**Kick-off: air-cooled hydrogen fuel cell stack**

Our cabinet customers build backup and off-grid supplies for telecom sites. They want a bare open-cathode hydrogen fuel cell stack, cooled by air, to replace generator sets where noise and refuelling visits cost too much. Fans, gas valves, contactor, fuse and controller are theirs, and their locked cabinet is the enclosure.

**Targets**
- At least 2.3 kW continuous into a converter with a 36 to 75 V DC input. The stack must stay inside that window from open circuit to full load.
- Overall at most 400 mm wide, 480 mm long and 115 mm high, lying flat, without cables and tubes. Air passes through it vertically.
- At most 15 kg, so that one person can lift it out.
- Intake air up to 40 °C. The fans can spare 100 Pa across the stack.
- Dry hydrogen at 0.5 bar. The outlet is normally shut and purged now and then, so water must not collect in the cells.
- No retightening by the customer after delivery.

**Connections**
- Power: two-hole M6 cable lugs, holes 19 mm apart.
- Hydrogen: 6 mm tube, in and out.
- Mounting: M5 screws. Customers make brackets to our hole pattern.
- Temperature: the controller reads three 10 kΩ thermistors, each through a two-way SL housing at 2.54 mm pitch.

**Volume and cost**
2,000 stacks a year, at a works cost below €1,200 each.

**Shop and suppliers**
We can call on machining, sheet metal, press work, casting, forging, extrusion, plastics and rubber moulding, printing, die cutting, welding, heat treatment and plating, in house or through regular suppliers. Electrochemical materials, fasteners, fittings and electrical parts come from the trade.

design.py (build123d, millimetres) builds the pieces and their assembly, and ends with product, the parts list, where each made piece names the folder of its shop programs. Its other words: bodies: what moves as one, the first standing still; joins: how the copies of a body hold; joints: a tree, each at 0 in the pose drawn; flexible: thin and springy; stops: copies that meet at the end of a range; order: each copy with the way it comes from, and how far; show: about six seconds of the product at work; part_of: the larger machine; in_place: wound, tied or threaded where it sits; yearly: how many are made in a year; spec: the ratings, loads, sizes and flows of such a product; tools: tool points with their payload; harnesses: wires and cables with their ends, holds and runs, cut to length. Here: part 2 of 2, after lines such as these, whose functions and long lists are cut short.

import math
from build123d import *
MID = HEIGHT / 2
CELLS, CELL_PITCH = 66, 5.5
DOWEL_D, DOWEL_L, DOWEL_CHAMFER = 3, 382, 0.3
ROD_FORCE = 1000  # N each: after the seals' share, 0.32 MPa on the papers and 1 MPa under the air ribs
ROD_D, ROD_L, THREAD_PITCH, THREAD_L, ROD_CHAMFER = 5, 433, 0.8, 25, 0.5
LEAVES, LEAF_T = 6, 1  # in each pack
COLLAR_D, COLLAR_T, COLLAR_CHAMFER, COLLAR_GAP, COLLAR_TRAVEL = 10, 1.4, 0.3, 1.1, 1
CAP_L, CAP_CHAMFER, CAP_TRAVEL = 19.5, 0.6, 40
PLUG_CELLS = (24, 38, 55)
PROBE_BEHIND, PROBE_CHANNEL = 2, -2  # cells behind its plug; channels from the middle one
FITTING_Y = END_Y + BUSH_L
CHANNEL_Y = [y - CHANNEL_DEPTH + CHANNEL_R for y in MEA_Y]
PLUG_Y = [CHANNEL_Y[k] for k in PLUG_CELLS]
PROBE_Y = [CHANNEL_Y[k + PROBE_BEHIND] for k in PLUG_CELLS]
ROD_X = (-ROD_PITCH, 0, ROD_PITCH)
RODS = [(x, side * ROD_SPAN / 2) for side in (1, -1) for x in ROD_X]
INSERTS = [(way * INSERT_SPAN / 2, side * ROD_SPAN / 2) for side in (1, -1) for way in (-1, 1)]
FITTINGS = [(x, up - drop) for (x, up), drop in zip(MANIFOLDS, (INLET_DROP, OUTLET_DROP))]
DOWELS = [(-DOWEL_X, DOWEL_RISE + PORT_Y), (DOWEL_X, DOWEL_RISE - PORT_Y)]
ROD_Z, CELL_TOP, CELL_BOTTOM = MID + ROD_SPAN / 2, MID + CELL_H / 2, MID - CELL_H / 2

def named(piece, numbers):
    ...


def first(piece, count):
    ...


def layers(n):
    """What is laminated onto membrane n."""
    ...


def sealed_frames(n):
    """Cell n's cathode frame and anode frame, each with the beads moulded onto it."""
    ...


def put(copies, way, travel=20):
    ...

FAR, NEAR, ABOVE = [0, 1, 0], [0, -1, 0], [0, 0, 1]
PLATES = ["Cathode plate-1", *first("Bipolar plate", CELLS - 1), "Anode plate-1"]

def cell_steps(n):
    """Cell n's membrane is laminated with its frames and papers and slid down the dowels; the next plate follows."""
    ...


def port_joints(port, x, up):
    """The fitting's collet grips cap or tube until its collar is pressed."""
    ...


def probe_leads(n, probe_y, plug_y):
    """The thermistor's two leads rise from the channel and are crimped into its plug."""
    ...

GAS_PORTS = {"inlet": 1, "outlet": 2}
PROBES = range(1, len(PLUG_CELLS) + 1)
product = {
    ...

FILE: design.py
    "joins": [
        *[[layer, f"Membrane-{n}", "glue"] for n in range(1, CELLS + 1) for layer in layers(n)],  # the papers are hot-pressed on
        *[[bead, frame, "overmould"] for n in range(1, CELLS + 1) for frame, beads in sealed_frames(n) for bead in beads],
        *[[f"Rod sleeve-{n}", f"Tie rod-{n}", "press"] for n in range(1, len(RODS) + 1)],  # shrunk on
        *[[insert, "Spring end plate-1", "press"] for insert in first("Insert", len(INSERTS)) + first("Port bush", 2)],  # knurled and set with heat
        *[[dowel, "Fixed end plate-1", "glue"] for dowel in first("Dowel", len(DOWELS))],  # epoxy, which sets once the cells are on
        *[[f"Cable tie-{n}", held, "tie"] for n in PROBES for held in ("Rod sleeve-2", f"Probe plug-{n}")],
        *[[f"Temperature probe-{n}", PLATES[k + PROBE_BEHIND], "glue"] for n, k in zip(PROBES, PLUG_CELLS)],  # a dab under the collar
        *[[label, "Strap-1", "glue"] for label in first("Label", 2)],
    ],
    "joints": [joint for port, at in zip(GAS_PORTS, FITTINGS) for joint in port_joints(port, *at)],
    "stops": [{"joint": f"{port} cap", "at": 0, "between": [f"Port cap-{n}", f"Fitting body-{n}"]} for port, n in GAS_PORTS.items()],
    # The stack is the source: 66 V open, 40 V at 65 A, from Collector-1 (plus) to Collector-2 (minus); 1 A/mm2 in the tabs.
    # Each thermistor goes through its own two leads and plug to a 5 V input of the host's controller, and takes under 1 mA.
    # Straps, rods and leaves are insulated from the cells, and earthed through the host's screws in the straps' bare threads.
    # Fan, valves, fuse, contactor and controller are the host's; the lines end at tabs, fittings and plugs.
    "harnesses": [probe_leads(*probe) for probe in zip(PROBES, PROBE_Y, PLUG_Y)],
    "order": [
        {"put": ["Fixed end plate-1"]},
        put(first("Dowel", len(DOWELS)), FAR),  # while the pile is loose, two pins of the press lengthen them
        put(["Collector-1"], FAR, DOWEL_L),
        put(["Cathode plate-1"], FAR, DOWEL_L),
        *[step for n in range(1, CELLS + 1) for step in cell_steps(n)],
        put(["Collector-2"], FAR),
        {"group": "spring end", "steps": [{"put": ["Spring end plate-1"]},
                                          put(first("Port bush", 2), FAR),
                                          put(first("Insert", len(INSERTS)), FAR, 30), put(first("Port O-ring", 2), NEAR)]},
        put(["@spring end"], FAR),
        *[step for n in range(1, len(RODS) + 1) for step in (
            {"group": f"rod {n}", "steps": [{"put": [f"Tie rod-{n}"]}, put([f"Rod sleeve-{n}"], FAR, ROD_L)]},
            put([f"@rod {n}"], FAR, ROD_L + 10))],
        put(first("Strap", len(ROD_X)), NEAR, 30),
        *[put(named("Spring leaf", range(3 * k + 1, 3 * k + 4)), FAR) for k in range(LEAVES)],
        put(named("Washer", range(7, 13)), FAR),
        put(named("Lock nut", range(7, 13)), FAR),
        put(first("Washer", len(RODS)), NEAR),
        *[put(named("Lock nut", (n, n + 3)), NEAR) for n in (2, 1, 3)],  # in the press, middle pair first; set again after the first run
        put(first("Fitting O-ring", 2), FAR, 40),
        *[put([f"Fitting body-{n}", f"Fitting collar-{n}"], FAR, 40) for n in GAS_PORTS.values()],
        put(named("Temperature probe", PROBES) + named("Probe plug", PROBES), ABOVE, 60),
        {"put": named("Cable tie", PROBES), "in_place": "tied"},
        put(first("Label", 2), NEAR),
        put(first("Port cap", 2), FAR, CAP_TRAVEL),  # after the leak test and the first run
    ],
    # Nothing is driven, and the clamp is set at the works; the hand presses the collars and uncaps the gas ports.
    "show": [{"move": {f"{port} {part}": travel for port in GAS_PORTS}, "seconds": seconds}
             for part, travel, seconds in (("collar", COLLAR_TRAVEL, 1), ("cap", CAP_TRAVEL, 2), ("cap", 0, 2), ("collar", 0, 1))],
    "spec": {
        "size": [351, None, 104],
        "grams": 12600,
        "volts": 40, "amps": 65, "watts": 2600, "hz": 0, "ka": 0.3, "watts_lost": 2700, "cooling": "AF", "ip": "IP00",
        # The host shuts off the gas and discharges the stack; lugs, tubes and mounting screws come off, and it is lifted by its end plates
        "swap": {"pull": ABOVE, "grip": "Fixed end plate-1", "release": "screws", "live": False, "tools": True},
        "flows": [{"of": "hydrogen", "bar": 0.5, **{mouth: [x, FITTING_Y, MID + up] for mouth, (x, up) in zip(("in", "out"), FITTINGS)},
                   "bore": 3, "open": {f"{port} cap": CAP_TRAVEL for port in GAS_PORTS}},
                  {"of": "air", "bar": 0.001, "in": [0, CHANNEL_Y[CELLS // 2], CELL_TOP - 1], "out": [0, CHANNEL_Y[CELLS // 2], CELL_BOTTOM + 1]}],
        "loads": [{"on": f"Lock nut-{n}", "newtons": ROD_FORCE, "way": way} for n, way in ((2, FAR), (2 + len(RODS), NEAR))],
        "mates": [["Collector-1", "lug M6"], ["Collector-2", "lug M6"], ["Port bush-1", "G1/8"], ["Strap-1", "M5"], ["Insert-1", "M5"]],
    },
}
